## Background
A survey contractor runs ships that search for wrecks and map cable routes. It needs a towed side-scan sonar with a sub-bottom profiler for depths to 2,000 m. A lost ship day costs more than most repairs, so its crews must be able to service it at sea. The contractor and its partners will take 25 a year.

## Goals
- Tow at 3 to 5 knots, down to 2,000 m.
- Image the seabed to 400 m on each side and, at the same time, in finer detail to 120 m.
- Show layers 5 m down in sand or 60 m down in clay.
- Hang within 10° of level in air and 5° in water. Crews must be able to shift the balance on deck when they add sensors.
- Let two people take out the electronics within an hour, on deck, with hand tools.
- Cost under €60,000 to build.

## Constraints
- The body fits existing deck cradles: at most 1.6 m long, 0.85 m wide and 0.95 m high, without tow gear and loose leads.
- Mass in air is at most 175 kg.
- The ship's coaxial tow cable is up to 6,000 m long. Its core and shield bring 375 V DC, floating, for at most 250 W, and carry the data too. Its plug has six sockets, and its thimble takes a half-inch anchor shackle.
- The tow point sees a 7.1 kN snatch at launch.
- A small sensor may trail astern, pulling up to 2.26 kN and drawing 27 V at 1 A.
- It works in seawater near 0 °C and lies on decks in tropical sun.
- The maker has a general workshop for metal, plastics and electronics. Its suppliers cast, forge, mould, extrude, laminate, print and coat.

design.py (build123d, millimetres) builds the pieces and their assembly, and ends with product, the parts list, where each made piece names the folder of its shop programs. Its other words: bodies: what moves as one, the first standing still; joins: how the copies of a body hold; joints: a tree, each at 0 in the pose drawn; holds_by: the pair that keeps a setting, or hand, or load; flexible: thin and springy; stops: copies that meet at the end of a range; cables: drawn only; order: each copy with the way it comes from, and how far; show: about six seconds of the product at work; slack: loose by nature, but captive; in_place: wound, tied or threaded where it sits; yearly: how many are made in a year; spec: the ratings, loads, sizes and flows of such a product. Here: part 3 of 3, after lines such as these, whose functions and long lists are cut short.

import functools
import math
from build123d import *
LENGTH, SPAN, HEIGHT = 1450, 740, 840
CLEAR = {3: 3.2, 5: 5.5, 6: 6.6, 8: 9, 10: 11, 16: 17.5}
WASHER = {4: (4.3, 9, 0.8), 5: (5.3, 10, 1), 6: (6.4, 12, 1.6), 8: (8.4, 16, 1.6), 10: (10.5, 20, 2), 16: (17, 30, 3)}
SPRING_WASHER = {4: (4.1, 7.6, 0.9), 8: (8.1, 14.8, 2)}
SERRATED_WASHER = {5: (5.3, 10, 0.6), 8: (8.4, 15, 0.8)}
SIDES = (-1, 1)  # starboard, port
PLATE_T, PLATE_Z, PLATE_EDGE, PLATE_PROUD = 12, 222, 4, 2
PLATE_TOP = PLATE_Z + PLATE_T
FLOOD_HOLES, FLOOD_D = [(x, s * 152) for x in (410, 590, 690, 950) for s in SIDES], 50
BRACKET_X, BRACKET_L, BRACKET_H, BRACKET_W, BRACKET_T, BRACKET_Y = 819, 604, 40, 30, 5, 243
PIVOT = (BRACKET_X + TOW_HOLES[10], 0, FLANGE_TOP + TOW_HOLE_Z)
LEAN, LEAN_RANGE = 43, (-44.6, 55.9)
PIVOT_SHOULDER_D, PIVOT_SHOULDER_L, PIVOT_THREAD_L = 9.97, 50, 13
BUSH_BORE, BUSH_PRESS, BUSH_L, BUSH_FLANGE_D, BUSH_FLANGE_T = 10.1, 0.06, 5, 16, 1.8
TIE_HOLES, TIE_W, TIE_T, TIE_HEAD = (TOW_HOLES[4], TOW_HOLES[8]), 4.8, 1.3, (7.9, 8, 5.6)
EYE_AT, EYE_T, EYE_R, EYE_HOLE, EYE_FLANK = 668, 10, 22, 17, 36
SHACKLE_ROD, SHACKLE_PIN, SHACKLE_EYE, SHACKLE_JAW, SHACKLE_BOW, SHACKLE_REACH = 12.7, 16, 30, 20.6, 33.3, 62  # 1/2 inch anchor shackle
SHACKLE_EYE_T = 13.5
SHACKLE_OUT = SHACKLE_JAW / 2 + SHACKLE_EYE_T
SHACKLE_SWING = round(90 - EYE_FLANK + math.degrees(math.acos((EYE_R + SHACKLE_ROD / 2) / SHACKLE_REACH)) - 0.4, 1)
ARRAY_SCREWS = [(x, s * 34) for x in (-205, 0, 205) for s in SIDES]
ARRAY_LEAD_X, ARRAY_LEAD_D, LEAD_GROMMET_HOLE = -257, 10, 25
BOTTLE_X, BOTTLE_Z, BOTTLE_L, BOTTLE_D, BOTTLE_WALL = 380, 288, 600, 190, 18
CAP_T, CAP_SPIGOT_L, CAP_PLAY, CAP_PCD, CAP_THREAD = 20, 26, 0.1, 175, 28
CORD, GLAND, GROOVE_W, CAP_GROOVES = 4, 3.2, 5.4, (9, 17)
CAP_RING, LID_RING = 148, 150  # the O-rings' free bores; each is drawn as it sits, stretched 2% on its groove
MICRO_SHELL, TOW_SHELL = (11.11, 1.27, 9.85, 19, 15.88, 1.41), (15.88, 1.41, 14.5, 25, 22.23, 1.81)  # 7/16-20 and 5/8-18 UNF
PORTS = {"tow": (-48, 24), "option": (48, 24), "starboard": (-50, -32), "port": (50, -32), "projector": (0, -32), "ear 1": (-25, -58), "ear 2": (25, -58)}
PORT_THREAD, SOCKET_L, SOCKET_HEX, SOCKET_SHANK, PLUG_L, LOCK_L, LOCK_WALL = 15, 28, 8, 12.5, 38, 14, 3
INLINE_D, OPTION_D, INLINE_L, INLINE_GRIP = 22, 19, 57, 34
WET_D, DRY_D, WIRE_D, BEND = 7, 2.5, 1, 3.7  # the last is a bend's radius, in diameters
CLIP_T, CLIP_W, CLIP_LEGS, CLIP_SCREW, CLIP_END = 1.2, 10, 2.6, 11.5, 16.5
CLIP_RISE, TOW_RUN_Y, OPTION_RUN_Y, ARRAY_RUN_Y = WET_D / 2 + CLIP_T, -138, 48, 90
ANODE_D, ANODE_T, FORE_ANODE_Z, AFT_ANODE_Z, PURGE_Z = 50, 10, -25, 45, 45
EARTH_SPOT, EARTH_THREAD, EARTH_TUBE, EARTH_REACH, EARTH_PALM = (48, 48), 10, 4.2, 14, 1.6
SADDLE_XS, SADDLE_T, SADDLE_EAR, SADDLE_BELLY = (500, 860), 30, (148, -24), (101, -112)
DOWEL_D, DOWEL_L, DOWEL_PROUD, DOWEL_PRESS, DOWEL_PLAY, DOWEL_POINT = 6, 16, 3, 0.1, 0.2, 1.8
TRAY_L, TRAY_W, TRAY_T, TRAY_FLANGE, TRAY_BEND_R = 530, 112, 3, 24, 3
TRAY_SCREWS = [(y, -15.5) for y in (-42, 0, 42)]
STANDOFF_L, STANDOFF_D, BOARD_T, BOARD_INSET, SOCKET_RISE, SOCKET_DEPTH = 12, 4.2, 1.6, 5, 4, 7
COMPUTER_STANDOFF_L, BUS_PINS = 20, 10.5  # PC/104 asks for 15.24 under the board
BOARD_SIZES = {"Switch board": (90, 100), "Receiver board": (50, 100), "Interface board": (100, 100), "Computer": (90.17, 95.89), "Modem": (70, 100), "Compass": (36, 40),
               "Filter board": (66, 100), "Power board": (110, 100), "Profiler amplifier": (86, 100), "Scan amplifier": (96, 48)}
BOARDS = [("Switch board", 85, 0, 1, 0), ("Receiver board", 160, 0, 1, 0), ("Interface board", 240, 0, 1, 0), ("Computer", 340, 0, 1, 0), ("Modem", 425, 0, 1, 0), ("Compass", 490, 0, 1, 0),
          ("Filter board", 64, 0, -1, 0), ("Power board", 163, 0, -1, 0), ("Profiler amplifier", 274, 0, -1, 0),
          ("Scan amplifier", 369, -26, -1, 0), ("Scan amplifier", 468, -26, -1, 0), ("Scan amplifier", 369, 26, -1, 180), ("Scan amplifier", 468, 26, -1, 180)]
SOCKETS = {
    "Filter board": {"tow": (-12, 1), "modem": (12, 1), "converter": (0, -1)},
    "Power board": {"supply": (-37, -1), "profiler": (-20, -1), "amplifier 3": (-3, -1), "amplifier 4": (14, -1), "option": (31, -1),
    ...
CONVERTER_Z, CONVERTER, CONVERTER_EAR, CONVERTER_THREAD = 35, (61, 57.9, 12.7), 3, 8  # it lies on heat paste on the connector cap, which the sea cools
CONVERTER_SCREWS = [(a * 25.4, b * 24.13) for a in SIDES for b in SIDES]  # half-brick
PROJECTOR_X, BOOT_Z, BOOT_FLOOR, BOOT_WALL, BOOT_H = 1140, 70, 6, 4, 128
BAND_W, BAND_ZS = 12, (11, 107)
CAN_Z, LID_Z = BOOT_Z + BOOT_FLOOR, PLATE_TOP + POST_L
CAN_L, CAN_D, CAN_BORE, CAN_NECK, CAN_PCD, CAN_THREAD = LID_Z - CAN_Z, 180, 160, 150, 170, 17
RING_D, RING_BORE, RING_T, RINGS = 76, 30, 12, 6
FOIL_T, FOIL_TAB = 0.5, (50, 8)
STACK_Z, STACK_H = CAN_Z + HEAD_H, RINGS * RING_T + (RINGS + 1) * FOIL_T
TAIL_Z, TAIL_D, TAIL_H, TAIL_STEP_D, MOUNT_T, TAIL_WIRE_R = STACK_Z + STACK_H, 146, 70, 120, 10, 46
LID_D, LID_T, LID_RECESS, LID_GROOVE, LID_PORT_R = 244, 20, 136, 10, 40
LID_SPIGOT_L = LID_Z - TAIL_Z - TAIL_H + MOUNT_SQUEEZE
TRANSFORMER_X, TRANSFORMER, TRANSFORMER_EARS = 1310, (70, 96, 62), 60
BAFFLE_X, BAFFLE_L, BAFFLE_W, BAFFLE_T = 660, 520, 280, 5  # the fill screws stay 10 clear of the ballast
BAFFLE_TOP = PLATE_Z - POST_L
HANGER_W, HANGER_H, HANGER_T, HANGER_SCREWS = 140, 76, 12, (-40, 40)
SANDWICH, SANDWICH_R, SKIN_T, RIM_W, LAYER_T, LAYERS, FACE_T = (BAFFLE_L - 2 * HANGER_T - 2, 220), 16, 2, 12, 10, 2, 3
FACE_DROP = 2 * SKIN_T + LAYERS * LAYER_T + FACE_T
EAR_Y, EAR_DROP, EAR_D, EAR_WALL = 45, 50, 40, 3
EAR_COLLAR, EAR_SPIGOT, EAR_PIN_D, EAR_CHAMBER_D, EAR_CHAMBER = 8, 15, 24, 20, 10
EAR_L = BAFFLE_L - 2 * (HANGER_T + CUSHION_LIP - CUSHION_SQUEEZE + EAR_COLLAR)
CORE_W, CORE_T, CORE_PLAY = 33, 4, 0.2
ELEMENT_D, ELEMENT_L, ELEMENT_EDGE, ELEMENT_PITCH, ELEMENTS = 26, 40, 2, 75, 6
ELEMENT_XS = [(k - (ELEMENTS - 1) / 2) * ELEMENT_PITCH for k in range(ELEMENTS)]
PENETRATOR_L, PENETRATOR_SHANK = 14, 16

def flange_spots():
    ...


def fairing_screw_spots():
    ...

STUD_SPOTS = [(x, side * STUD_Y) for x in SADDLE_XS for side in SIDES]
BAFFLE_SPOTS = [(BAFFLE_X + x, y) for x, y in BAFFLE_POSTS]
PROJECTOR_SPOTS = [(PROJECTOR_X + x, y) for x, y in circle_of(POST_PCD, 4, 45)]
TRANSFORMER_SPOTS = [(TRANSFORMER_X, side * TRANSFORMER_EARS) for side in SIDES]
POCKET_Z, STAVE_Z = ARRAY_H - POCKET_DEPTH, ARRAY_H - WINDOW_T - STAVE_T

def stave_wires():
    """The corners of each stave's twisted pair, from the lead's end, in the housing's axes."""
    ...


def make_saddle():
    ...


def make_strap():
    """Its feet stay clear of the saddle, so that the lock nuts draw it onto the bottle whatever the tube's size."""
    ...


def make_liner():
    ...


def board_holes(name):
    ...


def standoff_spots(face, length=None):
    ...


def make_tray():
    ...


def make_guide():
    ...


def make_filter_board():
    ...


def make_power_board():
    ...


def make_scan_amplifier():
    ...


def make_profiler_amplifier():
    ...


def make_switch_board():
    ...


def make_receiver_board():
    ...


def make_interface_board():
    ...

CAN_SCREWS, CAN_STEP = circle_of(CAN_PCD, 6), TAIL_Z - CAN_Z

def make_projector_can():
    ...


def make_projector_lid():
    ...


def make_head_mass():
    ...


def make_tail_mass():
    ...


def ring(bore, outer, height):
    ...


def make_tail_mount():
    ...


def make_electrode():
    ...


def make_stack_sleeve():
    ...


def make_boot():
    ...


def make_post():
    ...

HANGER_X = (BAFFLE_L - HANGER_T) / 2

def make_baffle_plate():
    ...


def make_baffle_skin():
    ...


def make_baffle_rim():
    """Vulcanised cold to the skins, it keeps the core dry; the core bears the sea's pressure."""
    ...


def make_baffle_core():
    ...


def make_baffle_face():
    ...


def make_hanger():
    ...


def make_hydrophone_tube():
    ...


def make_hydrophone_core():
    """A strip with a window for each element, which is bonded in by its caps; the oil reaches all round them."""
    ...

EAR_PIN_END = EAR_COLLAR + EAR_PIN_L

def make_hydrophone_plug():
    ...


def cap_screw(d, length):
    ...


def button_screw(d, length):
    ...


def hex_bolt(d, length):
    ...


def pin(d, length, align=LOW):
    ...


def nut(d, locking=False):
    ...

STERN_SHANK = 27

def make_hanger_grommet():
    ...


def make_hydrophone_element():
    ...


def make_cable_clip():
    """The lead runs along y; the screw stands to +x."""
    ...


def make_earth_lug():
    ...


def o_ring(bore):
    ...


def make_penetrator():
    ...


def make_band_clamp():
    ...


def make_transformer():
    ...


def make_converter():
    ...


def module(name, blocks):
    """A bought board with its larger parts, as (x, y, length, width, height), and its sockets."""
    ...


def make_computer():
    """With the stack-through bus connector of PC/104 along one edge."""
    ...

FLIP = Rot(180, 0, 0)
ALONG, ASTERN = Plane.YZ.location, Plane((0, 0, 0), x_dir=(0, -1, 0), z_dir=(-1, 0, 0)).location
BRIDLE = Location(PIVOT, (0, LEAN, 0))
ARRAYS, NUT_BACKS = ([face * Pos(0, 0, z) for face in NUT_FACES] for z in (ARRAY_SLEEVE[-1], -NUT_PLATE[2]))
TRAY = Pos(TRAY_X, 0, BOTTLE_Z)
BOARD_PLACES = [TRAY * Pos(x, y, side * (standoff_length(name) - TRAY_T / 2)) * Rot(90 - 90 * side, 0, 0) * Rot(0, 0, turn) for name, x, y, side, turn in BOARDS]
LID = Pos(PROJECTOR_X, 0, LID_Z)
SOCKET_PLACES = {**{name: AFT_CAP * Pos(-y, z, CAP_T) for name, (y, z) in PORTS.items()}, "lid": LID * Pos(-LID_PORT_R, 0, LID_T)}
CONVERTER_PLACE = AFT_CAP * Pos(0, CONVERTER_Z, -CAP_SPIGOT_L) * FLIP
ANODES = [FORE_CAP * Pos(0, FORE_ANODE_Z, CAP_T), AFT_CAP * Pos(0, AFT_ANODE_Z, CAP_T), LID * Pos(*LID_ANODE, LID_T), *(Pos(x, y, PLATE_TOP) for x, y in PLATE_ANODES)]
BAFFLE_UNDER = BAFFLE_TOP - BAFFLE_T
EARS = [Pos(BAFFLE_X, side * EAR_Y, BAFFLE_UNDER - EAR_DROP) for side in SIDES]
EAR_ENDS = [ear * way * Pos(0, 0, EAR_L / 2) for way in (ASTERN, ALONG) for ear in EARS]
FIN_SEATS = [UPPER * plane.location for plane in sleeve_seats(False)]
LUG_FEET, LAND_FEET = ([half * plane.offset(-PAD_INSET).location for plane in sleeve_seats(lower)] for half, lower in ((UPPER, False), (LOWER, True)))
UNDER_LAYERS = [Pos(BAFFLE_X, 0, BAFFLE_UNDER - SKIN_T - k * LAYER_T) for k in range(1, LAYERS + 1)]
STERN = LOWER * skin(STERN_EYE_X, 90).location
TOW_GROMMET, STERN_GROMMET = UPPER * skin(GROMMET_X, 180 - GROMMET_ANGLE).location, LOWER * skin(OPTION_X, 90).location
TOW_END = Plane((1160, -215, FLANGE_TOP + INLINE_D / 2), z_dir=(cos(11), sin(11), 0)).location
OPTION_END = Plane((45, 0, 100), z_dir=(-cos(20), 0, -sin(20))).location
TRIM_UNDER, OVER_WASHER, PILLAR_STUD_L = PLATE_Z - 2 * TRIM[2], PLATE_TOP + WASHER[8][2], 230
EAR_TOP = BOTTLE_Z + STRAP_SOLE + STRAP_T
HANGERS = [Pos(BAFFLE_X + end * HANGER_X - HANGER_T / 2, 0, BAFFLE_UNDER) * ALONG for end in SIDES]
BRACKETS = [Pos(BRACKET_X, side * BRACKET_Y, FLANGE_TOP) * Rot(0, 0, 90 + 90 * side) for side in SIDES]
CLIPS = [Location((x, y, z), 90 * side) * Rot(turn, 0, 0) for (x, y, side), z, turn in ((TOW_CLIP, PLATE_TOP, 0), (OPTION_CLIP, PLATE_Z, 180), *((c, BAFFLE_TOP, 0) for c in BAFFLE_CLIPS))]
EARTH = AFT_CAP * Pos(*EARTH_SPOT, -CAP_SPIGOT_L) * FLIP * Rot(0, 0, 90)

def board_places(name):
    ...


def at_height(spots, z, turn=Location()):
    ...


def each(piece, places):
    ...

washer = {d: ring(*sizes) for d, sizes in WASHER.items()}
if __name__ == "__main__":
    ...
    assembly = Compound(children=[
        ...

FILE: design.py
        *each(ring(CLEAR[6], ANODE_D, ANODE_T), ANODES + [back * FLIP for back in NUT_BACKS]),  # Anode
        *each(button_screw(6, 20), [place * Pos(0, 0, ANODE_T) for place in ANODES]),  # Anode screw
        Pos(SADDLE_XS[0], 0, BOTTLE_Z - BOTTLE_D / 2 + DOWEL_PROUD - DOWEL_L) * pin(DOWEL_D, DOWEL_L),  # Bottle dowel-1
        *each(make_saddle(), [Pos(x - SADDLE_T / 2, 0, BOTTLE_Z) * ALONG for x in SADDLE_XS]),  # Saddle
        *each(make_liner(), [Location((x, 0, BOTTLE_Z), 90) for x in SADDLE_XS]),  # Liner
        *each(make_strap(), [Location((x, 0, BOTTLE_Z), 90) for x in SADDLE_XS]),  # Strap
        *each(hex_bolt(10, 65), at_height(STUD_SPOTS, PLATE_Z, FLIP)),  # Clamp stud
        *each(washer[10], at_height(STUD_SPOTS, EAR_TOP)),  # Clamp washer
        *each(nut(10, True), at_height(STUD_SPOTS, EAR_TOP + WASHER[10][2])),  # Clamp nut

        EARTH * make_earth_lug(),  # Earth lug-1
        EARTH * Pos(0, 0, EARTH_PALM) * ring(*SPRING_WASHER[4]),  # Earth washer-1
        EARTH * Pos(0, 0, EARTH_PALM + SPRING_WASHER[4][2]) * cap_screw(4, 10),  # Earth screw-1
        TRAY * make_tray(),  # Tray-1
        TRAY * Pos(TRAY_L, 0, 0) * ALONG * make_guide(),  # Guide-1
        *each(cap_screw(5, 14), [TRAY * Pos(x, y, z) * way for x, way in ((TRAY_T, ALONG), (TRAY_L - TRAY_T, ASTERN)) for y, z in TRAY_SCREWS]),  # Tray screw
        *each(ring(3, STANDOFF_D, STANDOFF_L), [TRAY * p for p in at_height(standoff_spots(1, STANDOFF_L), -TRAY_T / 2) + at_height(standoff_spots(-1), TRAY_T / 2, FLIP)]),  # Standoff
        *each(ring(3, STANDOFF_D, COMPUTER_STANDOFF_L), [TRAY * p for p in at_height(standoff_spots(1, COMPUTER_STANDOFF_L), -TRAY_T / 2)]),  # Computer standoff
        *each(cap_screw(3, 10), [place * p for place, board in zip(BOARD_PLACES, BOARDS) for p in at_height(board_holes(board[0]), BOARD_T)]),  # Board screw
        CONVERTER_PLACE * make_converter(),  # Converter-1
        *each(cap_screw(3, 10), [CONVERTER_PLACE * p for p in at_height(CONVERTER_SCREWS, CONVERTER_EAR)]),  # Converter screw
        *each(make_filter_board(), board_places("Filter board")),  # Filter board
        *each(make_power_board(), board_places("Power board")),  # Power board
        *each(make_scan_amplifier(), board_places("Scan amplifier")),  # Scan amplifier
        *each(make_profiler_amplifier(), board_places("Profiler amplifier")),  # Profiler amplifier
        *each(make_switch_board(), board_places("Switch board")),  # Switch board
        *each(make_receiver_board(), board_places("Receiver board")),  # Receiver board
        *each(make_interface_board(), board_places("Interface board")),  # Interface board
        *each(make_computer(), board_places("Computer")),  # Computer
        *each(module("Modem", [(-10, 10, 24, 24, 3), (10, -18, 18, 18, 12)]), board_places("Modem")),  # Modem
        *each(module("Compass", [(0, 4, 14, 14, 4)]), board_places("Compass")),  # Compass

        Pos(PROJECTOR_X, 0, CAN_Z) * make_projector_can(),  # Projector can-1
        LID * make_projector_lid(),  # Projector lid-1
        LID * Pos(0, 0, -LID_GROOVE) * o_ring(CAN_BORE - 2 * GLAND),  # Lid seal-1
        *each(ring(*SERRATED_WASHER[5]), [LID * p for p in at_height(CAN_SCREWS, LID_T)]),  # Lid washer
        *each(cap_screw(5, 35), [LID * p for p in at_height(CAN_SCREWS, LID_T + SERRATED_WASHER[5][2])]),  # Lid screw
        Pos(PROJECTOR_X, 0, CAN_Z) * make_head_mass(),  # Head mass-1
        *each(make_electrode(), [Location((PROJECTOR_X, 0, STACK_Z + k * (RING_T + FOIL_T)), 180 * k) for k in range(RINGS + 1)]),  # Electrode
        *each(ring(RING_BORE, RING_D, RING_T), [Pos(PROJECTOR_X, 0, STACK_Z + FOIL_T + k * (RING_T + FOIL_T)) for k in range(RINGS)]),  # Ceramic ring
        Pos(PROJECTOR_X, 0, STACK_Z) * make_stack_sleeve(),  # Stack sleeve-1
        Pos(PROJECTOR_X, 0, TAIL_Z) * make_tail_mass(),  # Tail mass-1
        *each(make_tail_mount(), [Pos(PROJECTOR_X, 0, TAIL_Z + z) for z in (0, TAIL_H - MOUNT_T)]),  # Tail mount
        Pos(PROJECTOR_X, 0, TAIL_Z + TAIL_H) * washer[16],  # Stress washer-1
        Pos(PROJECTOR_X, 0, TAIL_Z + TAIL_H + WASHER[16][2]) * cap_screw(16, 180),  # Stress bolt-1
        Pos(PROJECTOR_X, 0, BOOT_Z) * make_boot(),  # Boot-1
        *each(make_band_clamp(), [Pos(PROJECTOR_X, 0, CAN_Z + z) for z in BAND_ZS]),  # Band clamp
        *each(make_post(), at_height(BAFFLE_SPOTS, BAFFLE_TOP) + at_height(PROJECTOR_SPOTS, PLATE_TOP)),  # Post
        *each(washer[8], at_height(PROJECTOR_SPOTS, LID_Z + LID_T)),  # Projector washer
        *each(cap_screw(8, 100), at_height(PROJECTOR_SPOTS, LID_Z + LID_T + WASHER[8][2])),  # Projector screw
        Pos(TRANSFORMER_X, 0, PLATE_TOP) * make_transformer(),  # Transformer-1
        *each(cap_screw(6, 14), at_height(TRANSFORMER_SPOTS, PLATE_TOP + 4)),  # Transformer screw

        Pos(BAFFLE_X, 0, BAFFLE_UNDER) * make_baffle_plate(),  # Baffle plate-1
        *each(make_baffle_skin(), [Pos(BAFFLE_X, 0, BAFFLE_UNDER - drop) for drop in (SKIN_T, FACE_DROP - FACE_T)]),  # Baffle skin
        *each(make_baffle_rim(), UNDER_LAYERS),  # Baffle rim
        *each(make_baffle_core(), UNDER_LAYERS),  # Baffle core
        Pos(BAFFLE_X, 0, BAFFLE_UNDER - FACE_DROP) * make_baffle_face(),  # Baffle face-1
        *each(washer[8], at_height(BAFFLE_SPOTS, BAFFLE_UNDER, FLIP)),  # Baffle washer
        *each(ring(*SPRING_WASHER[8]), at_height(BAFFLE_SPOTS, BAFFLE_UNDER - WASHER[8][2], FLIP)),  # Baffle lock washer
        *each(cap_screw(8, 90), at_height(BAFFLE_SPOTS, BAFFLE_UNDER - WASHER[8][2] - SPRING_WASHER[8][2], FLIP)),  # Baffle screw
        *each(make_hanger(), HANGERS),  # Hanger
        *each(make_hanger_grommet(), [hanger * Pos(side * EAR_Y, -EAR_DROP) for hanger in HANGERS for side in SIDES]),  # Hanger grommet
        *each(cap_screw(5, 20), at_height([(BAFFLE_X + end * HANGER_X, y) for end in SIDES for y in HANGER_SCREWS], BAFFLE_TOP)),  # Hanger screw

        *each(make_hydrophone_tube(), [ear * ALONG * Pos(0, 0, -EAR_L / 2) for ear in EARS]),  # Hydrophone tube
        *each(make_hydrophone_core(), [ear * Pos(0, 0, -CORE_T / 2) for ear in EARS]),  # Hydrophone core
        *each(make_hydrophone_element(), [ear * Pos(x, 0) * ALONG for ear in EARS for x in ELEMENT_XS]),  # Hydrophone element
        *each(make_hydrophone_plug(), EAR_ENDS),  # Hydrophone plug
        *each(make_penetrator(), [end * Pos(0, 0, EAR_PIN_END) for end in EAR_ENDS[:2]]),  # Penetrator
        *each(button_screw(8, PENETRATOR_SHANK), [end * Pos(0, 0, EAR_PIN_END) for end in EAR_ENDS[2:]]),  # Fill screw

        *each(make_cable_clip(), CLIPS),  # Cable clip
        *each(washer[4], [clip * Pos(CLIP_SCREW, 0, CLIP_LEGS) for clip in CLIPS]),  # Clip washer
        *each(cap_screw(4, 8), [clip * Pos(CLIP_SCREW, 0, CLIP_LEGS + WASHER[4][2]) for clip in CLIPS]),  # Clip screw
    ])


# ---------------------------------------------------------------- wiring

# The runs of all leads inside the shells; the two looms in the bottle are laced
LOOM_Y, LOOM_ROWS, LOOM_PITCH, LOOM_RUN_IN = 63, 6, 3.2, 20
EARTH_CONTACT = 4  # the tow connector's third contact, above the two of the supply
AMPLIFIERS = [f"amplifier {k}" for k in range(1, 5)]


def spot(place, x=0, y=0, z=0):
    return (place * Pos(x, y, z)).position


def lead(d, *corners, finish="black rubber", body="hull", end=None):
    """A cable along straight runs, with an arc at each corner."""
    points = [Vector(corner) for corner in corners]
    ways = [(b - a).normalized() for a, b in zip(points, points[1:])]
    through = [(points[0], ways[0])]
    for corner, before, after in zip(points[1:], ways, ways[1:]):
        back = BEND * d * math.tan(math.radians(before.get_angle(after)) / 2)
        through += [(corner - before * back, before), (corner + after * back, after)]
    through.append((points[-1], ways[-1]))
    bodies = [body] * (len(through) - 1) + [end or body]
    return {"d": d, "finish": finish, "through": [[on, [round(v, 2) for v in at], [round(v, 4) for v in way]] for on, (at, way) in zip(bodies, through)]}


def socket(board, name, copy=0):
    """Where a lead's plug sits in its socket, in the tray's axes."""
    (x, edge), place = SOCKETS[board][name], board_places(board)[copy]
    return spot(place, x, edge * (BOARD_SIZES[board][1] / 2 - SOCKET_DEPTH), BOARD_T + SOCKET_RISE) - TRAY.position


def port(name):
    """The inner end of a bulkhead connector, in the tray's axes."""
    return Vector(SOCKET_SHANK - CAP_T - CAP_SPIGOT_L, *PORTS[name])


def converter_pins(end):
    """Its input (-1) or output (1) pins, in the tray's axes."""
    return Vector(CONVERTER[2], 10, CONVERTER_Z + end * CONVERTER_SCREWS[-1][1])


def loom(side, finish_and_ends):
    """The leads along one edge of the tray, each in a lane of its own."""
    leads = []
    for k, (finish, a, b) in enumerate(finish_and_ends):
        y, z = side * (LOOM_Y + k // LOOM_ROWS * LOOM_PITCH), (k % LOOM_ROWS - (LOOM_ROWS - 1) / 2) * LOOM_PITCH
        run_in = math.copysign(LOOM_RUN_IN, b.X - a.X)
        if a.X <= CONVERTER[2]:
            x = max(a.X, 0) + 12 + LOOM_PITCH * (k % LOOM_ROWS)
            corners = [(x, a.Y, a.Z), (x, y, math.copysign(abs(z) + 4, a.Z)), (b.X, y, b.Z)]
        elif abs(b.X - a.X) < 3 * LOOM_RUN_IN:
            corners = [(a.X, y, a.Z), (b.X, y, b.Z)]
        else:
            corners = [(a.X, y, a.Z), (a.X + run_in, y, z), (b.X - run_in, y, z), (b.X, y, b.Z)]
        leads.append(lead(DRY_D, *(TRAY.position + Vector(c) for c in (a, *corners, b)), finish=f"{finish} plastic"))
    return leads


def dry_leads():
    runs = [("red", port("tow"), socket("Filter board", "tow")),
            *(("blue", port(name), socket("Switch board", name)) for name in ("starboard", "port")),
            *(("grey", port(name), socket("Receiver board", name)) for name in ("ear 1", "ear 2")),
            ("blue", port("projector"), socket("Profiler amplifier", "out")), ("orange", port("option"), socket("Power board", "option")),
            ("red", converter_pins(-1), socket("Filter board", "converter")), ("red", converter_pins(1), socket("Power board", "supply")),
            ("white", socket("Filter board", "modem"), socket("Modem", "line")), ("white", socket("Modem", "computer"), socket("Computer", "modem")),
            *(("orange", socket("Power board", name), socket(board, "supply")) for name, board in
              (("profiler", "Profiler amplifier"), ("interface", "Interface board"), ("computer", "Computer"), ("modem", "Modem"))),
            *(("grey", socket("Interface board", name), socket(board, "interface")) for name, board in
              (("switch", "Switch board"), ("receiver", "Receiver board"), ("computer", "Computer"), ("compass", "Compass"))),
            ("grey", socket("Interface board", "profiler"), socket("Profiler amplifier", "control")),
            *((finish, socket(board, name), socket("Scan amplifier", end, k)) for k, name in enumerate(AMPLIFIERS) for finish, board, end in
              (("orange", "Power board", "supply"), ("grey", "Interface board", "control"), ("blue", "Switch board", "out")))]
    contact, lug = TRAY.position + port("tow") + (0, 0, EARTH_CONTACT), spot(EARTH, EARTH_REACH, 0, EARTH_TUBE / 2)
    earth = lead(1.5 * WIRE_D, contact, (lug.X, lug.Y, contact.Z), lug, finish="green plastic")
    return [earth, *(cable for side in SIDES for cable in loom(side, [run for run in runs if run[2].Y * side > 0]))]


def from_plug(name, run):
    """A wet lead's first two points: its plug's tail, and a corner astern of it."""
    place = SOCKET_PLACES[name]
    return spot(place, z=SOCKET_L + PLUG_L), spot(place, z=SOCKET_L + PLUG_L + run)


def wet_leads():
    lid_plug, cross_x, over_baffle = SOCKET_PLACES["lid"], TRANSFORMER_X - TRANSFORMER[0] / 2 - 30, BAFFLE_TOP + CLIP_RISE
    over_plate, under_plate = PLATE_TOP + CLIP_RISE, PLATE_Z - CLIP_RISE
    tied = [spot(BRACKETS[0], x, BRACKET_T + WET_D / 2, BRACKET_H - WET_D / 2) for x in (TIE_HOLES[0] - 35, TIE_HOLES[1] + 10)]
    (hole_x, hole_y), box_z, box_top = FLOOD_HOLES[-1], PLATE_TOP + TRANSFORMER[2] / 2, PLATE_TOP + TRANSFORMER[2]
    leads = [
        lead(WET_D, *from_plug("tow", 32), (262, TOW_RUN_Y, over_plate), (375, TOW_RUN_Y, over_plate), spot(TOW_GROMMET, z=-42), spot(TOW_GROMMET, z=16), *tied, (820, -209, 281), (1090, -210, 270),
             spot(TOW_END, z=-25), spot(TOW_END, z=INLINE_GRIP), end="tow connector"),
        lead(WET_D, *from_plug("option", 46), (248, OPTION_RUN_Y, under_plate), (158, OPTION_RUN_Y, under_plate), spot(STERN_GROMMET, z=-35), spot(STERN_GROMMET, z=22), spot(OPTION_END, z=-16),
             spot(OPTION_END, z=INLINE_GRIP), end="option connector"),
        lead(WET_D, spot(OPTION_END, z=INLINE_L), spot(OPTION_END, z=INLINE_L + 20), (-81, 0, 59), body="option connector"),
        lead(WET_D, *from_plug("projector", 28), (266, 0, over_baffle), (925, 0, over_baffle), (hole_x, hole_y, over_baffle + 10), (hole_x, hole_y, box_z), (1030, 108, box_z), (cross_x, 108, box_z),
             (cross_x, 25, box_z), (cross_x + 30, 25, box_z)),
        lead(WET_D, spot(lid_plug, z=SOCKET_L + PLUG_L), spot(lid_plug, z=SOCKET_L + PLUG_L + 34), (1200, 0, 402), (TRANSFORMER_X - 15, 0, 340), (TRANSFORMER_X - 15, 0, box_top))]
    for side, name, array in zip(SIDES, ("starboard", "port"), ARRAYS):
        run = [(x, side * ARRAY_RUN_Y, over_baffle) for x in (266, 480)]
        leads.append(lead(WET_D, *from_plug(name, 28), *run, spot(array, ARRAY_LEAD_X, 0, -50), spot(array, ARRAY_LEAD_X, 0, STAVE_Z)))
        leads += [lead(WIRE_D, *(spot(array, *corner) for corner in corners), finish="red plastic") for corners in stave_wires()]
    for name, ear, end in zip(("ear 1", "ear 2"), EARS, EAR_ENDS):
        tail = EAR_PIN_END + PENETRATOR_L
        leads.append(lead(WET_D - 2, *from_plug(name, 22), spot(end, z=tail + 100), spot(end, z=tail)))
        start, bus = [spot(end, z=EAR_PIN_END - PENETRATOR_SHANK), spot(end, z=EAR_CHAMBER / 2 - EAR_SPIGOT)], ELEMENT_D / 2 + 2
        for k, cap_x in enumerate(x - ELEMENT_L / 2 for x in ELEMENT_XS):
            along = [spot(ear, ELEMENT_XS[0] - ELEMENT_L / 2 - 5, 0, bus), spot(ear, cap_x - 25, 0, bus)] if k else []
            leads.append(lead(WIRE_D, *start, *along, spot(ear, cap_x - 8, 0, ELEMENT_D / 4), spot(ear, cap_x, 0, ELEMENT_D / 4), finish="red plastic"))
    pins, over_tail = spot(lid_plug, z=-SOCKET_SHANK), -LID_SPIGOT_L / 2
    for finish, side, layer, detour in (("black", 1, 0, [(0, 32)]), ("red", -1, 1, [(-LID_PORT_R + 12, 14), (-TAIL_WIRE_R, 22)])):
        corners = [spot(LID, x, y, over_tail) for x, y in ((-LID_PORT_R, 0), *detour, (side * TAIL_WIRE_R, 0))]
        tabs = [Vector(PROJECTOR_X + side * TAIL_WIRE_R, 0, STACK_Z + k * (RING_T + FOIL_T)) for k in range(layer, RINGS + 1, 2)]
        leads.append(lead(1.5 * WIRE_D, pins, *corners, tabs[-1] + (0, 0, FOIL_T), finish=f"{finish} plastic"))
        leads += [lead(1.5 * WIRE_D, low + (0, 0, FOIL_T), high, finish="copper") for low, high in zip(tabs, tabs[1:])]
    return leads


# ---------------------------------------------------------------- product

STAINLESS, ALUMINIUM = "stainless steel 316", "aluminium 6061-T6"
X, Z, BACK, DOWN = [1, 0, 0], [0, 0, 1], [-1, 0, 0], [0, 0, -1]


def copies(name, first, last=None):
    return [f"{name}-{k}" for k in range(first, (last or first) + 1)]


def put(names, way=Z, travel=60):
    return {"put": [names] if isinstance(names, str) else names, "from": [round(v, 5) for v in way], "travel": travel}


def group(name, first, *steps):
    return {"group": name, "steps": [{"put": [first] if isinstance(first, str) else first}, *steps]}


def out_of(place, sign=1):
    return list(Plane(place).z_dir * sign)


def made(name, material, finish):
    return {name: {"folder": name.lower().replace(" ", "_"), "material": material, "finish": finish}}


def a4(**names):
    return {name.replace("_", " "): {"bought": size, "material": STAINLESS, "finish": "stainless steel"} for name, size in names.items()}


def thread(male, d, pitch, z0, z1):
    return {"male": male, "d": d, "pitch": pitch, "from": [0, 0, z0], "to": [0, 0, z1]}


def unit(description, material, finish, grams, *threads):
    return {"bought": description, "material": material, "finish": finish, "grams": grams, **({"threads": list(threads)} if threads else {})}


def poured(name):
    return {"put": [name], "in_place": "poured"}


def wet_pair(bulkhead_name, plug_name, shell_sizes, kind, grams):
    """A bulkhead connector and the plug that mates with it alone."""
    thread_d, pitch, _, _, barrel_d, lock_pitch = shell_sizes
    return {bulkhead_name: unit(f"wet-pluggable bulkhead connector with face seal, 700 bar, {kind}", STAINLESS, "stainless steel", grams,
                                thread(True, thread_d, pitch, 0, -SOCKET_SHANK), thread(True, barrel_d, lock_pitch, SOCKET_L, SOCKET_L - LOCK_L)),
            plug_name: unit(f"wet-pluggable inline plug with locking sleeve, {kind}", "acetal (POM)", "black plastic", grams // 2, thread(False, barrel_d, lock_pitch, 0, -LOCK_L))}


def array_steps(k):
    way, back = out_of(ARRAYS[k - 1]), out_of(ARRAYS[k - 1], -1)
    layers = [put(f"{name}-{k}", way, 40) for name in ("Array backing", "Stave bed", "Low stave", "High stave")]

    def share(name, count, before=0):
        return copies(name, before + count * (k - 1) + 1, before + count * k)

    return [group(f"array {k}", f"Array housing-{k}", *layers, poured(f"Array potting-{k}")),
            put(share("Array sleeve", len(LAND_FEET) // 2), way, 20), put(share("Sleeve pad", len(LAND_FEET) // 2, len(LUG_FEET)), back, 20),
            group(f"nut plate {k}", f"Nut plate-{k}", put(f"Anode-{len(ANODES) + k}", back, 20), put(f"Array anode screw-{k}", back, 20)), put(f"@nut plate {k}", back, 30),
            put(f"@array {k}", way), put(f"Lead grommet-{k}", back, 20), *(put(share(name, len(ARRAY_SCREWS)), way) for name in ("Array washer", "Array screw")),
            put(share("Array fairing", 2), way), *(put(share(name, len(fairing_screw_spots())), way) for name in ("Fairing washer", "Fairing screw"))]


def hydrophone_steps(k):
    return group(f"hydrophone {k}", f"Hydrophone core-{k}", put(copies("Hydrophone element", ELEMENTS * (k - 1) + 1, ELEMENTS * k), Z, 30),
                 put(f"Hydrophone plug-{k}", BACK), put(f"Hydrophone tube-{k}", X, BAFFLE_L), put(f"Hydrophone plug-{k + 2}", X), put(f"Penetrator-{k}", BACK), put(f"Fill screw-{k}", X))


def clip_steps(first, last, way):
    return [put(copies(name, first, last), way, 20) for name in ("Cable clip", "Clip washer", "Clip screw")]


def bush_steps(k):
    """The two inner bushes go into the fork sideways, and are drawn home by a bolt."""
    out, aside = Vector(0, SIDES[k - 1] * (BUSH_L + 0.1), 0), Vector(BRIDLE_NORMAL) * 30
    inner = [{"put": [f"Pivot bush-{n}"], "path": [list(way), list(aside)]} for n, way in ((3 * k - 1, -out), (3 * k, out))]
    return [put(f"Pivot bush-{3 * k - 2}", out.normalized(), 20), *inner]


def pivot_steps(k):
    return [put(f"Pivot washer-{k}"), put(f"Pivot nut-{k}"), put(f"Pivot bolt-{k}", [0, SIDES[k - 1], 0], 80)]


UPPER_BOARDS = ["Switch board-1", "Receiver board-1", "Interface board-1", "Computer-1", "Modem-1", "Compass-1"]
LOWER_BOARDS = ["Filter board-1", "Power board-1", "Profiler amplifier-1", *copies("Scan amplifier", 1, 4)]
UPPER_SCREWS, ALL_SCREWS = 4 * len(UPPER_BOARDS), 4 * len(BOARDS)
UPPER_POSTS, ALL_POSTS = UPPER_SCREWS - 4, ALL_SCREWS - 4
SLEEVES = len(flange_spots())
CAP_BULKHEADS = ["Tow bulkhead-1", "Option bulkhead-1", *copies("Bulkhead connector", 1, 2), *copies("Ear bulkhead", 1, 2), "Projector bulkhead-1"]
CAP_PLUGS = ["Tow plug-1", "Option plug-1", *copies("Cable plug", 1, 2), *copies("Ear plug", 1, 2), "Projector plug-1"]
UP_LEG, BRIDLE_NORMAL = out_of(BRIDLE), list(Plane(BRIDLE).x_dir)
STACK = [name for k in range(1, RINGS + 1) for name in (f"Electrode-{k}", f"Ceramic ring-{k}")] + [f"Electrode-{RINGS + 1}"]
BAFFLE_STACK = ["Baffle plate-1", "Baffle skin-1", *copies("Baffle rim", 1, LAYERS), "Baffle skin-2", "Baffle face-1"]
EYE_POINT = list((BRIDLE * Pos(0, 0, EYE_AT)).position)
TOW_LOAD, STERN_LOAD = 7100, 2260
ANCHOR_SHACKLE = "screw pin anchor shackle 1/2 inch, stainless 316, 13 kN working load"

product = {
    "name": "Towed side-scan sonar and sub-bottom profiler, 2,000 m",
    "yearly": 25,
    "pieces": {
        **made("Upper shell", "PC", "#f7c815 plastic"), **made("Lower shell", "PC", "#26292a plastic"), **made("Wing plate", ALUMINIUM, "#35383f paint"),
        **made("Fin", "PVC", "#24262b plastic"), **made("Foot", "acetal (POM)", "black plastic"), **made("Array backing", "phenolic laminate", "#4a3524 plastic"),
        **{k: v for name in ("Port rail", "Starboard rail", "Tow bracket", "Bar nut", "Hoop", "Crossbar", "Tow eye", "Pivot boss", "Cheek", "Nut plate", "Strap", "Tail mass", "Post", "Baffle plate", "Ballast",
                              "Trim weight", "Pillar", "Crush sleeve", "Rail sleeve", "Array sleeve", "Stern pad", "Baffle face")
           for k, v in made(name, STAINLESS, "stainless steel").items()},
        **{k: v for name in ("Array housing", "Bottle tube", "Connector cap", "Blind cap", "Projector can", "Projector lid", "Stern block") for k, v in made(name, ALUMINIUM, "black anodised").items()},
        **{k: v for name in ("Filter board", "Power board", "Scan amplifier", "Profiler amplifier", "Switch board", "Receiver board", "Interface board") for k, v in made(name, "FR4", "green plastic").items()},
        **{k: v for name in ("Baffle skin", "Baffle rim", "Liner", "Tail mount", "Boot", "Stave bed") for k, v in made(name, "rubber CR", "black rubber").items()},
        **{k: v for name in ("Hydrophone tube", "Hydrophone core", "Hydrophone plug") for k, v in made(name, "PVC", "grey plastic").items()},
        **{k: v for name in ("Guide", "Hanger", "Stack sleeve") for k, v in made(name, "acetal (POM)", "white plastic").items()},
        **made("Pivot bush", "phosphor bronze", "bronze"), **made("Array fairing", "PA12", "#333638 plastic"), **made("Aft frame", "HDPE", "white plastic"), **made("Saddle", "HDPE", "white plastic"),
        **made("Tray", "aluminium 5052-H32", "aluminium"), **made("Head mass", ALUMINIUM, "aluminium"), **made("Electrode", "brass C260", "brass"), **made("Baffle core", "card", "card"),
        **made("Upper float", "foam", "white plastic"), **made("Lower float", "foam", "white plastic"),
        # Screws that go into metal with neither a lock nut nor a lock washer are bought with a nylon locking patch, DIN 267-28; those of the bottle's caps, which are opened often, get anti-seize.
        # No liquid thread locker is used anywhere, as it cracks polycarbonate.
        **a4(Foot_washer="ISO7089 M8", Foot_screw="ISO4762 M8x35", Ballast_washer="ISO7089 M8", Ballast_screw="ISO4762 M8x110", Sill_screw="ISO4762 M8x60", Frame_screw="ISO4762 M8x40",
             Pillar_stud=f"ROD M8x{PILLAR_STUD_L}", Pillar_nut="ISO7040 M8", Plate_washer="ISO7089 M8", Trim_bolt="ISO4762 M8x110", Trim_washer="ISO7089 M8", Trim_nut="ISO7040 M8",
             Block_screw="ISO4762 M8x30", Bottle_dowel=f"ISO2338 {DOWEL_D}x{DOWEL_L}", Pivot_washer="ISO7089 M8",
             Flange_bolt="ISO4017 M10x45", Flange_washer="ISO7089 M10", Flange_nut="ISO7040 M10",
             Rail_screw="ISO7380 M5x14", Fin_washer="ISO7089 M6", Fin_bolt="ISO7380 M6x35", Fin_nut="ISO7040 M6", Bracket_screw="ISO4762 M8x40", Pivot_nut="ISO7040 M8",
             Float_washer="ISO7089 M8", Float_screw="ISO4762 M8x80", Array_anode_screw="ISO7380 M6x14", Fairing_washer="ISO7089 M5",
             Array_screw="ISO4762 M5x40", Fairing_screw="ISO4762 M5x25", Cap_screw="ISO4762 M8x45", Anode_screw="ISO7380 M6x20", Clamp_stud="ISO4017 M10x65", Clamp_washer="ISO7089 M10",
             Clamp_nut="ISO7040 M10", Tray_screw="ISO4762 M5x14", Board_screw="ISO4762 M3x10", Converter_screw="ISO4762 M3x10", Lid_screw="ISO4762 M5x35", Stress_washer="ISO7089 M16",
             Stress_bolt="ISO4762 M16x180", Projector_washer="ISO7089 M8", Projector_screw="ISO4762 M8x100", Transformer_screw="ISO4762 M6x14", Baffle_screw="ISO4762 M8x90",
             Baffle_washer="ISO7089 M8", Hanger_screw="ISO4762 M5x20", Clip_washer="ISO7089 M4", Clip_screw="ISO4762 M4x8", Earth_screw="ISO4762 M4x10"),
        "Sleeve pad": unit("rubber washer 8 x 13 x 2, EPDM 70 Shore A", "rubber EPDM", "black rubber", 0.2),
        "Standoff": {"bought": f"STANDOFF M3x{STANDOFF_L}", "material": STAINLESS},
        "Computer standoff": {"bought": f"STANDOFF M3x{COMPUTER_STANDOFF_L}", "material": STAINLESS},
        "Cap seal": unit(f"O-ring {CAP_RING} x {CORD}, NBR 90 Shore A", "rubber NBR", "black rubber", 7),  # so hard that 20 MPa doesn't press it into the cap's play
        "Lid seal": unit(f"O-ring {LID_RING} x {CORD}, NBR 70 Shore A", "rubber NBR", "black rubber", 7),
        **{name: unit("spring lock washer M8, DIN 127 B, A4", STAINLESS, "stainless steel", 1.6) for name in ("Bracket washer", "Baffle lock washer")},
        "Earth washer": unit("spring lock washer M4, DIN 127 B, A4", STAINLESS, "stainless steel", 0.2),
        # Their teeth bite through the anodising, so that the screws bond caps to tube, lid to can and array housings to nut plates, for the earth and for the anodes.
        "Cap washer": unit("serrated lock washer M8, DIN 6798 A, A4", STAINLESS, "stainless steel", 0.7),
        **{name: unit("serrated lock washer M5, DIN 6798 A, A4", STAINLESS, "stainless steel", 0.3) for name in ("Lid washer", "Array washer")},
        "Stern eye": unit("eye bolt M16 x 27, 700 kg, stainless A4", STAINLESS, "stainless steel", 280, thread(True, 16, 2, 0, -STERN_SHANK)),
        "Stern grommet": unit("split rubber grommet 25 x 19, 6 mm panel", "rubber EPDM", "black rubber", 5),
        "Tow grommet": unit("rubber grommet 32 x 24, 6 mm panel", "rubber EPDM", "black rubber", 9),
        "Lead grommet": unit("split rubber grommet 25 x 7, 5 mm panel", "rubber EPDM", "black rubber", 7),
        "Hanger grommet": unit("rubber grommet 30 x 23, 12 mm panel", "rubber EPDM", "black rubber", 9),
        "Cable clip": {**unit("nylon P-clip 7 mm, 10 wide, M4, black", "PA6", "black plastic", 0.7), "flexible": True},
        "Cable tie": unit("cable tie 4.8 x 200, black UV-stabilised nylon, 220 N", "PA6", "black plastic", 0.5),
        "Earth lug": unit("bare ring terminal 2.5 mm2, M4", "copper", "tin", 1.2),
        "Pivot bolt": unit("hexagon head shoulder bolt 10 x 50, M8, A4-80", STAINLESS, "stainless steel", 42, thread(True, 8, 1.25, -PIVOT_SHOULDER_L, -PIVOT_SHOULDER_L - PIVOT_THREAD_L)),
        "Fill screw": unit("button head sealing screw M8 x 16 with O-ring, stainless A4", STAINLESS, "stainless steel", 9, thread(True, 8, 1.25, 0, -PENETRATOR_SHANK)),
        "Shackle": unit(ANCHOR_SHACKLE, STAINLESS, "stainless steel", 230, {**thread(False, SHACKLE_PIN, 2, 0, 0), "from": [-SHACKLE_JAW / 2, 0, 0], "to": [-SHACKLE_OUT, 0, 0]}),
        "Shackle pin": unit(ANCHOR_SHACKLE, STAINLESS, "stainless steel", 100, thread(True, SHACKLE_PIN, 2, SHACKLE_EYE_T - 2 * SHACKLE_OUT, -2 * SHACKLE_OUT)),
        "Array potting": unit("two-part polyurethane potting compound, 80 Shore A", "TPU", "black rubber", 420),
        "Low stave": unit("PZT stave 100 kHz, 5.7 nF, 500 x 12 x 12", "ceramic", "#d8cfa8 plastic", 540),
        "High stave": unit("PZT stave 400 kHz on its backing, 1.15 nF, 250 x 4 x 12", "ceramic", "#d8cfa8 plastic", 40),
        "Ceramic ring": unit("PZT-4 ring 76 x 30 x 12, silvered", "ceramic", "#d8cfa8 plastic", 349),
        "Hydrophone element": unit("capped air-backed PZT-4 tube 26 x 40 with leads, 5 nF, -196 dB re 1 V/uPa, 300 bar", "ceramic", "#d8cfa8 plastic", 95),
        **wet_pair("Tow bulkhead", "Tow plug", TOW_SHELL, "5/8-18 shell, 3 pins on the bulkhead, 600 V 10 A", 90),
        **wet_pair("Option bulkhead", "Option plug", MICRO_SHELL, "7/16-20 shell, 8 sockets on the bulkhead, 600 V 5 A", 40),
        **wet_pair("Bulkhead connector", "Cable plug", MICRO_SHELL, "7/16-20 shell, 4 contacts, 600 V 5 A", 40),
        **wet_pair("Ear bulkhead", "Ear plug", MICRO_SHELL, "7/16-20 shell, 3 contacts, 600 V 5 A", 40),
        **wet_pair("Projector bulkhead", "Projector plug", MICRO_SHELL, "7/16-20 shell, 2 contacts, 600 V 10 A", 40),
        "Inline connector": unit("wet-pluggable inline connector, male, 6 pins, locking sleeve 22, 600 V 5 A", "acetal (POM)", "black plastic", 30),
        "Option connector": unit("wet-pluggable micro inline connector, female, 8 sockets, locking sleeve 19, 300 V 5 A, with its male tail", "acetal (POM)", "black plastic", 30),
        "Port plug": unit("collared plug M10x1 with captive NBR seal, 400 bar, stainless A4", STAINLESS, "stainless steel", 7, thread(True, 10, 1, 0, -8)),
        "Penetrator": unit("potted cable penetrator M8 with seal", STAINLESS, "stainless steel", 12, thread(True, 8, 1.25, 0, -PENETRATOR_SHANK)),
        "Anode": unit("zinc disc anode 50 x 10", "zinc", "zinc", 137),
        "Band clamp": unit("band clamp 188 x 12, stainless A4", STAINLESS, "stainless steel", 48),
        "Transformer": unit("potted matching transformer 1:10, leakage under 10 uH, 2 to 16 kHz, 200 W", "resin", "black plastic", 1900),
        "Converter": unit("isolated DC-DC converter module, half brick, 250 to 425 V in, 48 V 300 W out", "aluminium 6061-T6", "black plastic", 100),
        "Computer": unit("PC/104 single-board computer, 5 V 10 W, Ethernet, flash disk", "FR4", "green plastic", 140),
        "Modem": unit("ADSL modem module, 12 V 4 W", "FR4", "blue plastic", 70),
        "Compass": unit("compass module with pitch and roll, 5 V 0.1 W", "FR4", "green plastic", 12),
    },
    "bodies": {
        "hull": ["Wing plate-1"],
        "bridle": ["Hoop-1", "Crossbar-1", "Tow eye-1", *copies("Pivot boss", 1, 2), *copies("Cheek", 1, 2), *copies("Pivot bush", 1, 6), *copies("Pivot bolt", 1, 2), *copies("Pivot washer", 1, 2), *copies("Pivot nut", 1, 2)],
        "shackle": ["Shackle-1", "Shackle pin-1"],
        "tow connector": ["Inline connector-1"],
        "option connector": ["Option connector-1"],
    },
    "joins": [
        *([name, "Hoop-1", "weld"] for name in ("Crossbar-1", "Tow eye-1", "Pivot boss-1", "Pivot boss-2", "Cheek-1", "Cheek-2")),  # TIG
        *([name, "Tow bracket-1", "tie"] for name in copies("Cable tie", 1, 2)),  # each is drawn shut by its own ratchet
        *([name, "Tray-1", "press"] for name in copies("Standoff", 1, ALL_POSTS) + copies("Computer standoff", 1, 4)),  # they clinch themselves, the sheet flowing into a groove under the head
        *([f"Pivot bush-{3 * k - n}", f"{seat}-{k}", "press"] for k in (1, 2) for n, seat in enumerate(("Cheek", "Pivot boss", "Pivot boss"))),
        ["Bottle dowel-1", "Saddle-1", "press"],
        # The crush sleeves are bedded on the flanges in neutral-cure silicone, which leaves polycarbonate alone and lets it shrink in the cold.
        *([name, "Lower shell-1", "glue"] for name in copies("Crush sleeve", 1, SLEEVES)),
        *([name, "Upper shell-1", "glue"] for name in copies("Crush sleeve", SLEEVES + 1, 2 * SLEEVES)),
        *([f"{a}-{k}", f"{b}-{k}", "glue"] for k in (1, 2) for a, b in (
            ("Array backing", "Array housing"), ("Stave bed", "Array backing"), ("Low stave", "Stave bed"), ("High stave", "Stave bed"), ("Array potting", "Array housing"),
            ("Array potting", "Low stave"), ("Array potting", "High stave"), ("Liner", "Strap"), ("Hydrophone core", "Hydrophone plug"))),
        *([f"Hydrophone plug-{k + 1}", f"Hydrophone tube-{k % 2 + 1}", "glue"] for k in range(4)),
        *([f"Hydrophone element-{k + 1}", f"Hydrophone core-{k // ELEMENTS + 1}", "glue"] for k in range(2 * ELEMENTS)),
        *([upper, lower, "glue"] for upper, lower in zip(BAFFLE_STACK, BAFFLE_STACK[1:])),
        ["Boot-1", "Head mass-1", "glue"], ["Boot-1", "Projector can-1", "glue"], *([name, "Boot-1", "clamp"] for name in copies("Band clamp", 1, 2)),
    ],
    "joints": [
        # On deck the bridle is bolted through any of the 20 tow holes to trim the vehicle; its place and stops here are those of the 11th
        # It swings freely, so that the cable's angle can't pitch the vehicle; let go on deck, it sinks until its crossbar lies on the crown.
        {"name": "bridle", "type": "hinge", "on": "hull", "moves": "bridle", "at": list(PIVOT), "axis": [0, 1, 0], "range": [a - LEAN for a in LEAN_RANGE], "holds_by": "posed"},
        {"name": "shackle", "type": "hinge", "on": "bridle", "moves": "shackle", "at": EYE_POINT, "axis": BRIDLE_NORMAL, "range": [0, 2 * SHACKLE_SWING], "slack": True, "holds_by": "load"},
        # The two inline connectors hang on leads that bend anywhere
        *({"name": name, "type": "ball", "on": "hull", "moves": name, "at": list(place.position), "axis": out_of(place), "slack": True}
          for name, place in (("tow connector", TOW_END), ("option connector", OPTION_END))),
    ],
    "stops": [
        {"joint": "bridle", "at": LEAN_RANGE[0] - LEAN, "between": ["Shackle-1", "Fin-1"]},
        {"joint": "bridle", "at": LEAN_RANGE[1] - LEAN, "between": ["Crossbar-1", "Upper shell-1"]},
        *({"joint": "shackle", "at": at, "between": ["Shackle-1", "Tow eye-1"]} for at in (0, 2 * SHACKLE_SWING)),
    ],
    # Supply rails. Every lead has a core for each pin of its socket.
    #   375 V 0.7 A  from the ship by the tow cable's core and shield, with the ADSL data on top; fused at 2 A on the filter board, then to the converter
    #                (the inlet's pins 1 and 2 are the core, 3 and 4 the shield, 5 and 6 the earth)
    #                (its two sockets on the filter board have a 7.62 mm pitch, which no other plug on the boards fits)
    #   48 V 6 A     from the converter to the power board; feeds the four scan amplifiers (2 A fuses) and the profiler amplifier (5 A fuse)
    #   27 V 1 A     from the power board to the option lead, with a serial port (sockets 1 to 4 of the outlet: 27 V, return, RXD, TXD)
    #   12 V 0.4 A   from the power board to the modem; each amplifier makes its own 12 V for its gates
    #   5 V 2.3 A    from the power board to the computer, the interface board and the compass
    #   3.3 V 0.1 A  from the interface board to the switch and receiver boards
    # Transducers and sensors.
    #   four staves      130 V from scan amplifiers 1 to 4, through the switch board and the starboard and port leads; echoes to the switch board's receivers
    #                    (the leads of amplifiers 1 and 3 take the 100 kHz tap, those of 2 and 4 the 400 kHz tap;
    #                    both array leads run pin for pin, with the 100 kHz stave on contacts 1 and 2 and the 400 kHz stave on 3 and 4)
    #   projector stack  560 V peak at most from the profiler amplifier, by the projector lead, the transformer and two bus wires
    #   two hydrophones  receiver board, by the ear leads; the interface board sets its gain
    #   compass          interface board's serial port
    # Core and shield are both insulated from bottle and sea: the ship's supply floats and watches its insulation, and the converter is isolated.
    # The bottle's earth carries no current. It runs by the green wire to a contact of its own in the tow connector, and on to the cable's armour, which the winch earths.
    # There is no motor, brake, encoder, fan or stop button on board: the ship's switch cuts the 375 V.
    "cables": wet_leads() + dry_leads(),
    # Plugs and inline connectors are moulded on their leads and go in with them; here each is put where its lead is plugged in or laid out
    # The oil goes into the projector and the hydrophones just before their plugs and fill screws, and is not listed
    "order": [
        group("hull", "Lower shell-1", put(copies("Crush sleeve", 1, SLEEVES), DOWN, 20)),
        {"put": copies("Foot", 1, 4)}, put("@hull"), put("Aft frame-1", Z, 200), put(copies("Foot washer", 1, 8)), put(copies("Foot screw", 1, 6)), put(copies("Sill screw", 1, 2), Z, 80),
        put("Ballast-1", Z, 200), put("Ballast-2", Z, 200), put(copies("Ballast washer", 1, 2)), put(copies("Ballast screw", 1, 2), Z, 150),
        put(copies("Pillar stud", 1, 2), Z, 150), put(copies("Pillar", 1, 2), Z, 150),
        *array_steps(1), *array_steps(2),

        hydrophone_steps(1), hydrophone_steps(2),
        *(group(f"hanger {k}", f"Hanger-{k}", put(copies("Hanger grommet", 2 * k - 1, 2 * k), X, 30)) for k in (1, 2)),
        group("baffle", "Baffle plate-1", put("Baffle skin-1", DOWN), *(put(f"Baffle {name}-{k}", DOWN) for k in range(1, LAYERS + 1) for name in ("rim", "core")),
              put("Baffle skin-2", DOWN), put("Baffle face-1", DOWN), put("@hanger 1", BACK), put(copies("Hanger screw", 1, 2)),
              put("@hydrophone 1", X), put("@hydrophone 2", X), put("@hanger 2", X), put(copies("Hanger screw", 3, 4))),
        group("frame", "Wing plate-1", put(copies("Clamp stud", 1, 4), DOWN, 80), put(copies("Post", 1, 4), DOWN), put("@baffle", DOWN),
              put(copies("Baffle washer", 1, 4), DOWN), put(copies("Baffle lock washer", 1, 4), DOWN), put(copies("Baffle screw", 1, 4), DOWN, 100), *clip_steps(2, 2, DOWN),
              put("Stern block-1", DOWN), put(copies("Plate washer", 1, 4)), put(copies("Block screw", 1, 2)), put("Trim weight-1", DOWN), put("Trim weight-2", DOWN),
              put(copies("Trim bolt", 1, 2), Z, 120), put(copies("Trim washer", 1, 2), DOWN), put(copies("Trim nut", 1, 2), DOWN), put(copies("Anode", 4, 5)), put(copies("Anode screw", 4, 5)),
              put("Lower float-1", DOWN, 120), put(copies("Float washer", 3, 4), DOWN, 100), put(copies("Float screw", 3, 4), DOWN, 180)),
        put("@frame", Z, 200), put(copies("Plate washer", 5, 8)), put(copies("Frame screw", 1, 2)), put(copies("Pillar nut", 1, 2)), *clip_steps(3, len(CLIPS), Z),
        put("Stern pad-1", out_of(STERN), 30), put("Stern eye-1", out_of(STERN)),

        group("piston", "Head mass-1", put("Stack sleeve-1"), *(put(name, Z, 90) for name in STACK), put("Tail mount-1", Z, 30), put("Tail mass-1"), put("Tail mount-2"),
              put("Stress washer-1"), put("Stress bolt-1", Z, 200)),
        group("lid", "Projector lid-1", put("Lid seal-1", DOWN, 30), put("Projector bulkhead-2"), put("Anode-3"), put("Anode screw-3")),
        group("projector", "Projector can-1", put("@piston", Z, 240), put("Boot-1", DOWN, 140), put("Band clamp-2", DOWN, 140), put("Band clamp-1", DOWN),
              put("@lid"), put(copies("Lid washer", 1, 6)), put(copies("Lid screw", 1, 6)), put(copies("Port plug", 2, 3))),
        put(copies("Post", 5, 8)), put("@projector", Z, 260), put(copies("Projector washer", 1, 4)), put(copies("Projector screw", 1, 4), Z, 120),
        put("Transformer-1"), put(copies("Transformer screw", 1, 2)), put("Projector plug-2"),
        put("Upper float-1", Z, 200), put(copies("Float washer", 1, 2), Z, 100), put(copies("Float screw", 1, 2), Z, 180),

        group("tray", "Tray-1", put(copies("Standoff", 1, UPPER_POSTS) + copies("Computer standoff", 1, 4), DOWN, 30), put(copies("Standoff", UPPER_POSTS + 1, ALL_POSTS), Z, 20),
              put("Guide-1", X), put(copies("Tray screw", 4, 6), BACK, 20)),
        group("chassis", "Connector cap-1", put("Cap seal-1", X, 30), put("Cap seal-2", X, 30), *(put(name, BACK) for name in CAP_BULKHEADS), put("Anode-2", BACK), put("Anode screw-2", BACK),
              *(put(f"Earth {name}-1", X, 20) for name in ("lug", "washer", "screw")), put("Converter-1", X), put(copies("Converter screw", 1, 4), X),
              put("@tray", X), put(copies("Tray screw", 1, 3), X, 20), put(UPPER_BOARDS), put(copies("Board screw", 1, UPPER_SCREWS)),
              put(LOWER_BOARDS, DOWN), put(copies("Board screw", UPPER_SCREWS + 1, ALL_SCREWS), DOWN)),
        group("blind end", "Blind cap-1", put("Cap seal-3", BACK, 30), put("Cap seal-4", BACK, 30), put("Anode-1", X), put("Anode screw-1", X)),
        group("bottle", "Bottle tube-1", put("@blind end", X), put(copies("Cap washer", 4, 6), X), put(copies("Cap screw", 4, 6), X),
              put("@chassis", BACK, BOTTLE_L), put(copies("Cap washer", 1, 3), BACK), put(copies("Cap screw", 1, 3), BACK), put("Port plug-1", X)),
        put(copies("Saddle", 1, 2), Z, 100), put("Bottle dowel-1"), put("@bottle", Z, 200), put(CAP_PLUGS, BACK, 20), *clip_steps(1, 1, Z),
        *(step for k in (1, 2) for step in (group(f"clamp {k}", f"Strap-{k}", put(f"Liner-{k}", DOWN, 130)), put(f"@clamp {k}", Z, 130))),
        put(copies("Clamp washer", 1, 4)), put(copies("Clamp nut", 1, 4)),

        group("cover", "Upper shell-1", put(copies("Crush sleeve", SLEEVES + 1, 2 * SLEEVES), Z, 20),
              *(put(f"{name}-{k + 1}", out_of(seat, way), 20) for k, seat in enumerate(FIN_SEATS) for name, way in (("Rail sleeve", 1), ("Sleeve pad", -1)))),
        group("top", ["Starboard rail-1", "Port rail-1"], put("@cover", Z, 220),
              *(put(f"Rail screw-{k + 1}", out_of(seat), 20) for k, seat in enumerate(FIN_SEATS)), put("Fin-1"),
              put(copies("Fin washer", 1, 3), [0, -1, 0]), put(copies("Fin bolt", 1, 3), [0, -1, 0]), put(copies("Fin washer", 4, 6), [0, 1, 0]), put(copies("Fin nut", 1, 3), [0, 1, 0]),
              put("Tow grommet-1", out_of(TOW_GROMMET), 20)),
        put("@top", Z, 200),

        put(copies("Flange washer", 1, 2), DOWN), put(copies("Flange bolt", 1, 2), DOWN), put(copies("Flange washer", 6, 7)), put(copies("Flange nut", 1, 2)),
        *(step for k, side in enumerate(SIDES, 1) for step in (put(f"Bar nut-{k}", [0, side, 0]), put(f"Tow bracket-{k}"))),
        put(copies("Bracket washer", 1, 8)), put(copies("Bracket screw", 1, 8)), {"put": copies("Cable tie", 1, 2), "in_place": "tied"},
        group("bridle", "Hoop-1", put("Crossbar-1", out_of(BRIDLE, -1), 400), put("Tow eye-1", UP_LEG), put(copies("Pivot boss", 1, 2), out_of(BRIDLE, -1)), put("Cheek-1", [0, 1, 0]), put("Cheek-2", [0, -1, 0]),
              *bush_steps(1), *bush_steps(2)),
        put("@bridle", UP_LEG, 100), *pivot_steps(1), *pivot_steps(2),
        put(copies("Flange washer", 3, 5), DOWN), put(copies("Flange bolt", 3, 5), DOWN), put(copies("Flange washer", 8, 10)), put(copies("Flange nut", 3, 5)),
        put("Inline connector-1"), put("Option connector-1", BACK), put("Stern grommet-1", out_of(STERN_GROMMET), 20),
        put("Shackle-1", out_of(BRIDLE * Rot(EYE_FLANK - 90, 0, 0)), 80), put("Shackle pin-1", BRIDLE_NORMAL),
    ],
    "show": [
        {"move": {"bridle": -LEAN, "shackle": SHACKLE_SWING}, "seconds": 1.5},
        {"move": {"bridle": -30 - LEAN, "shackle": SHACKLE_SWING - 20}, "seconds": 1},
        {"move": {"bridle": 25 - LEAN, "shackle": SHACKLE_SWING + 20}, "seconds": 1.5},
        {"move": {"bridle": 10, "shackle": SHACKLE_SWING}, "seconds": 1},
        {"move": {"bridle": 0, "shackle": 0}, "seconds": 1},
    ],
    "spec": {"size": [LENGTH, SPAN, HEIGHT], "grams": 161000, "volts": 375, "watts": 250,
             "loads": [{"on": "Tow eye-1", "newtons": TOW_LOAD, "way": UP_LEG, "at": EYE_POINT}, {"on": "Stern eye-1", "newtons": STERN_LOAD, "way": BACK}]},
}
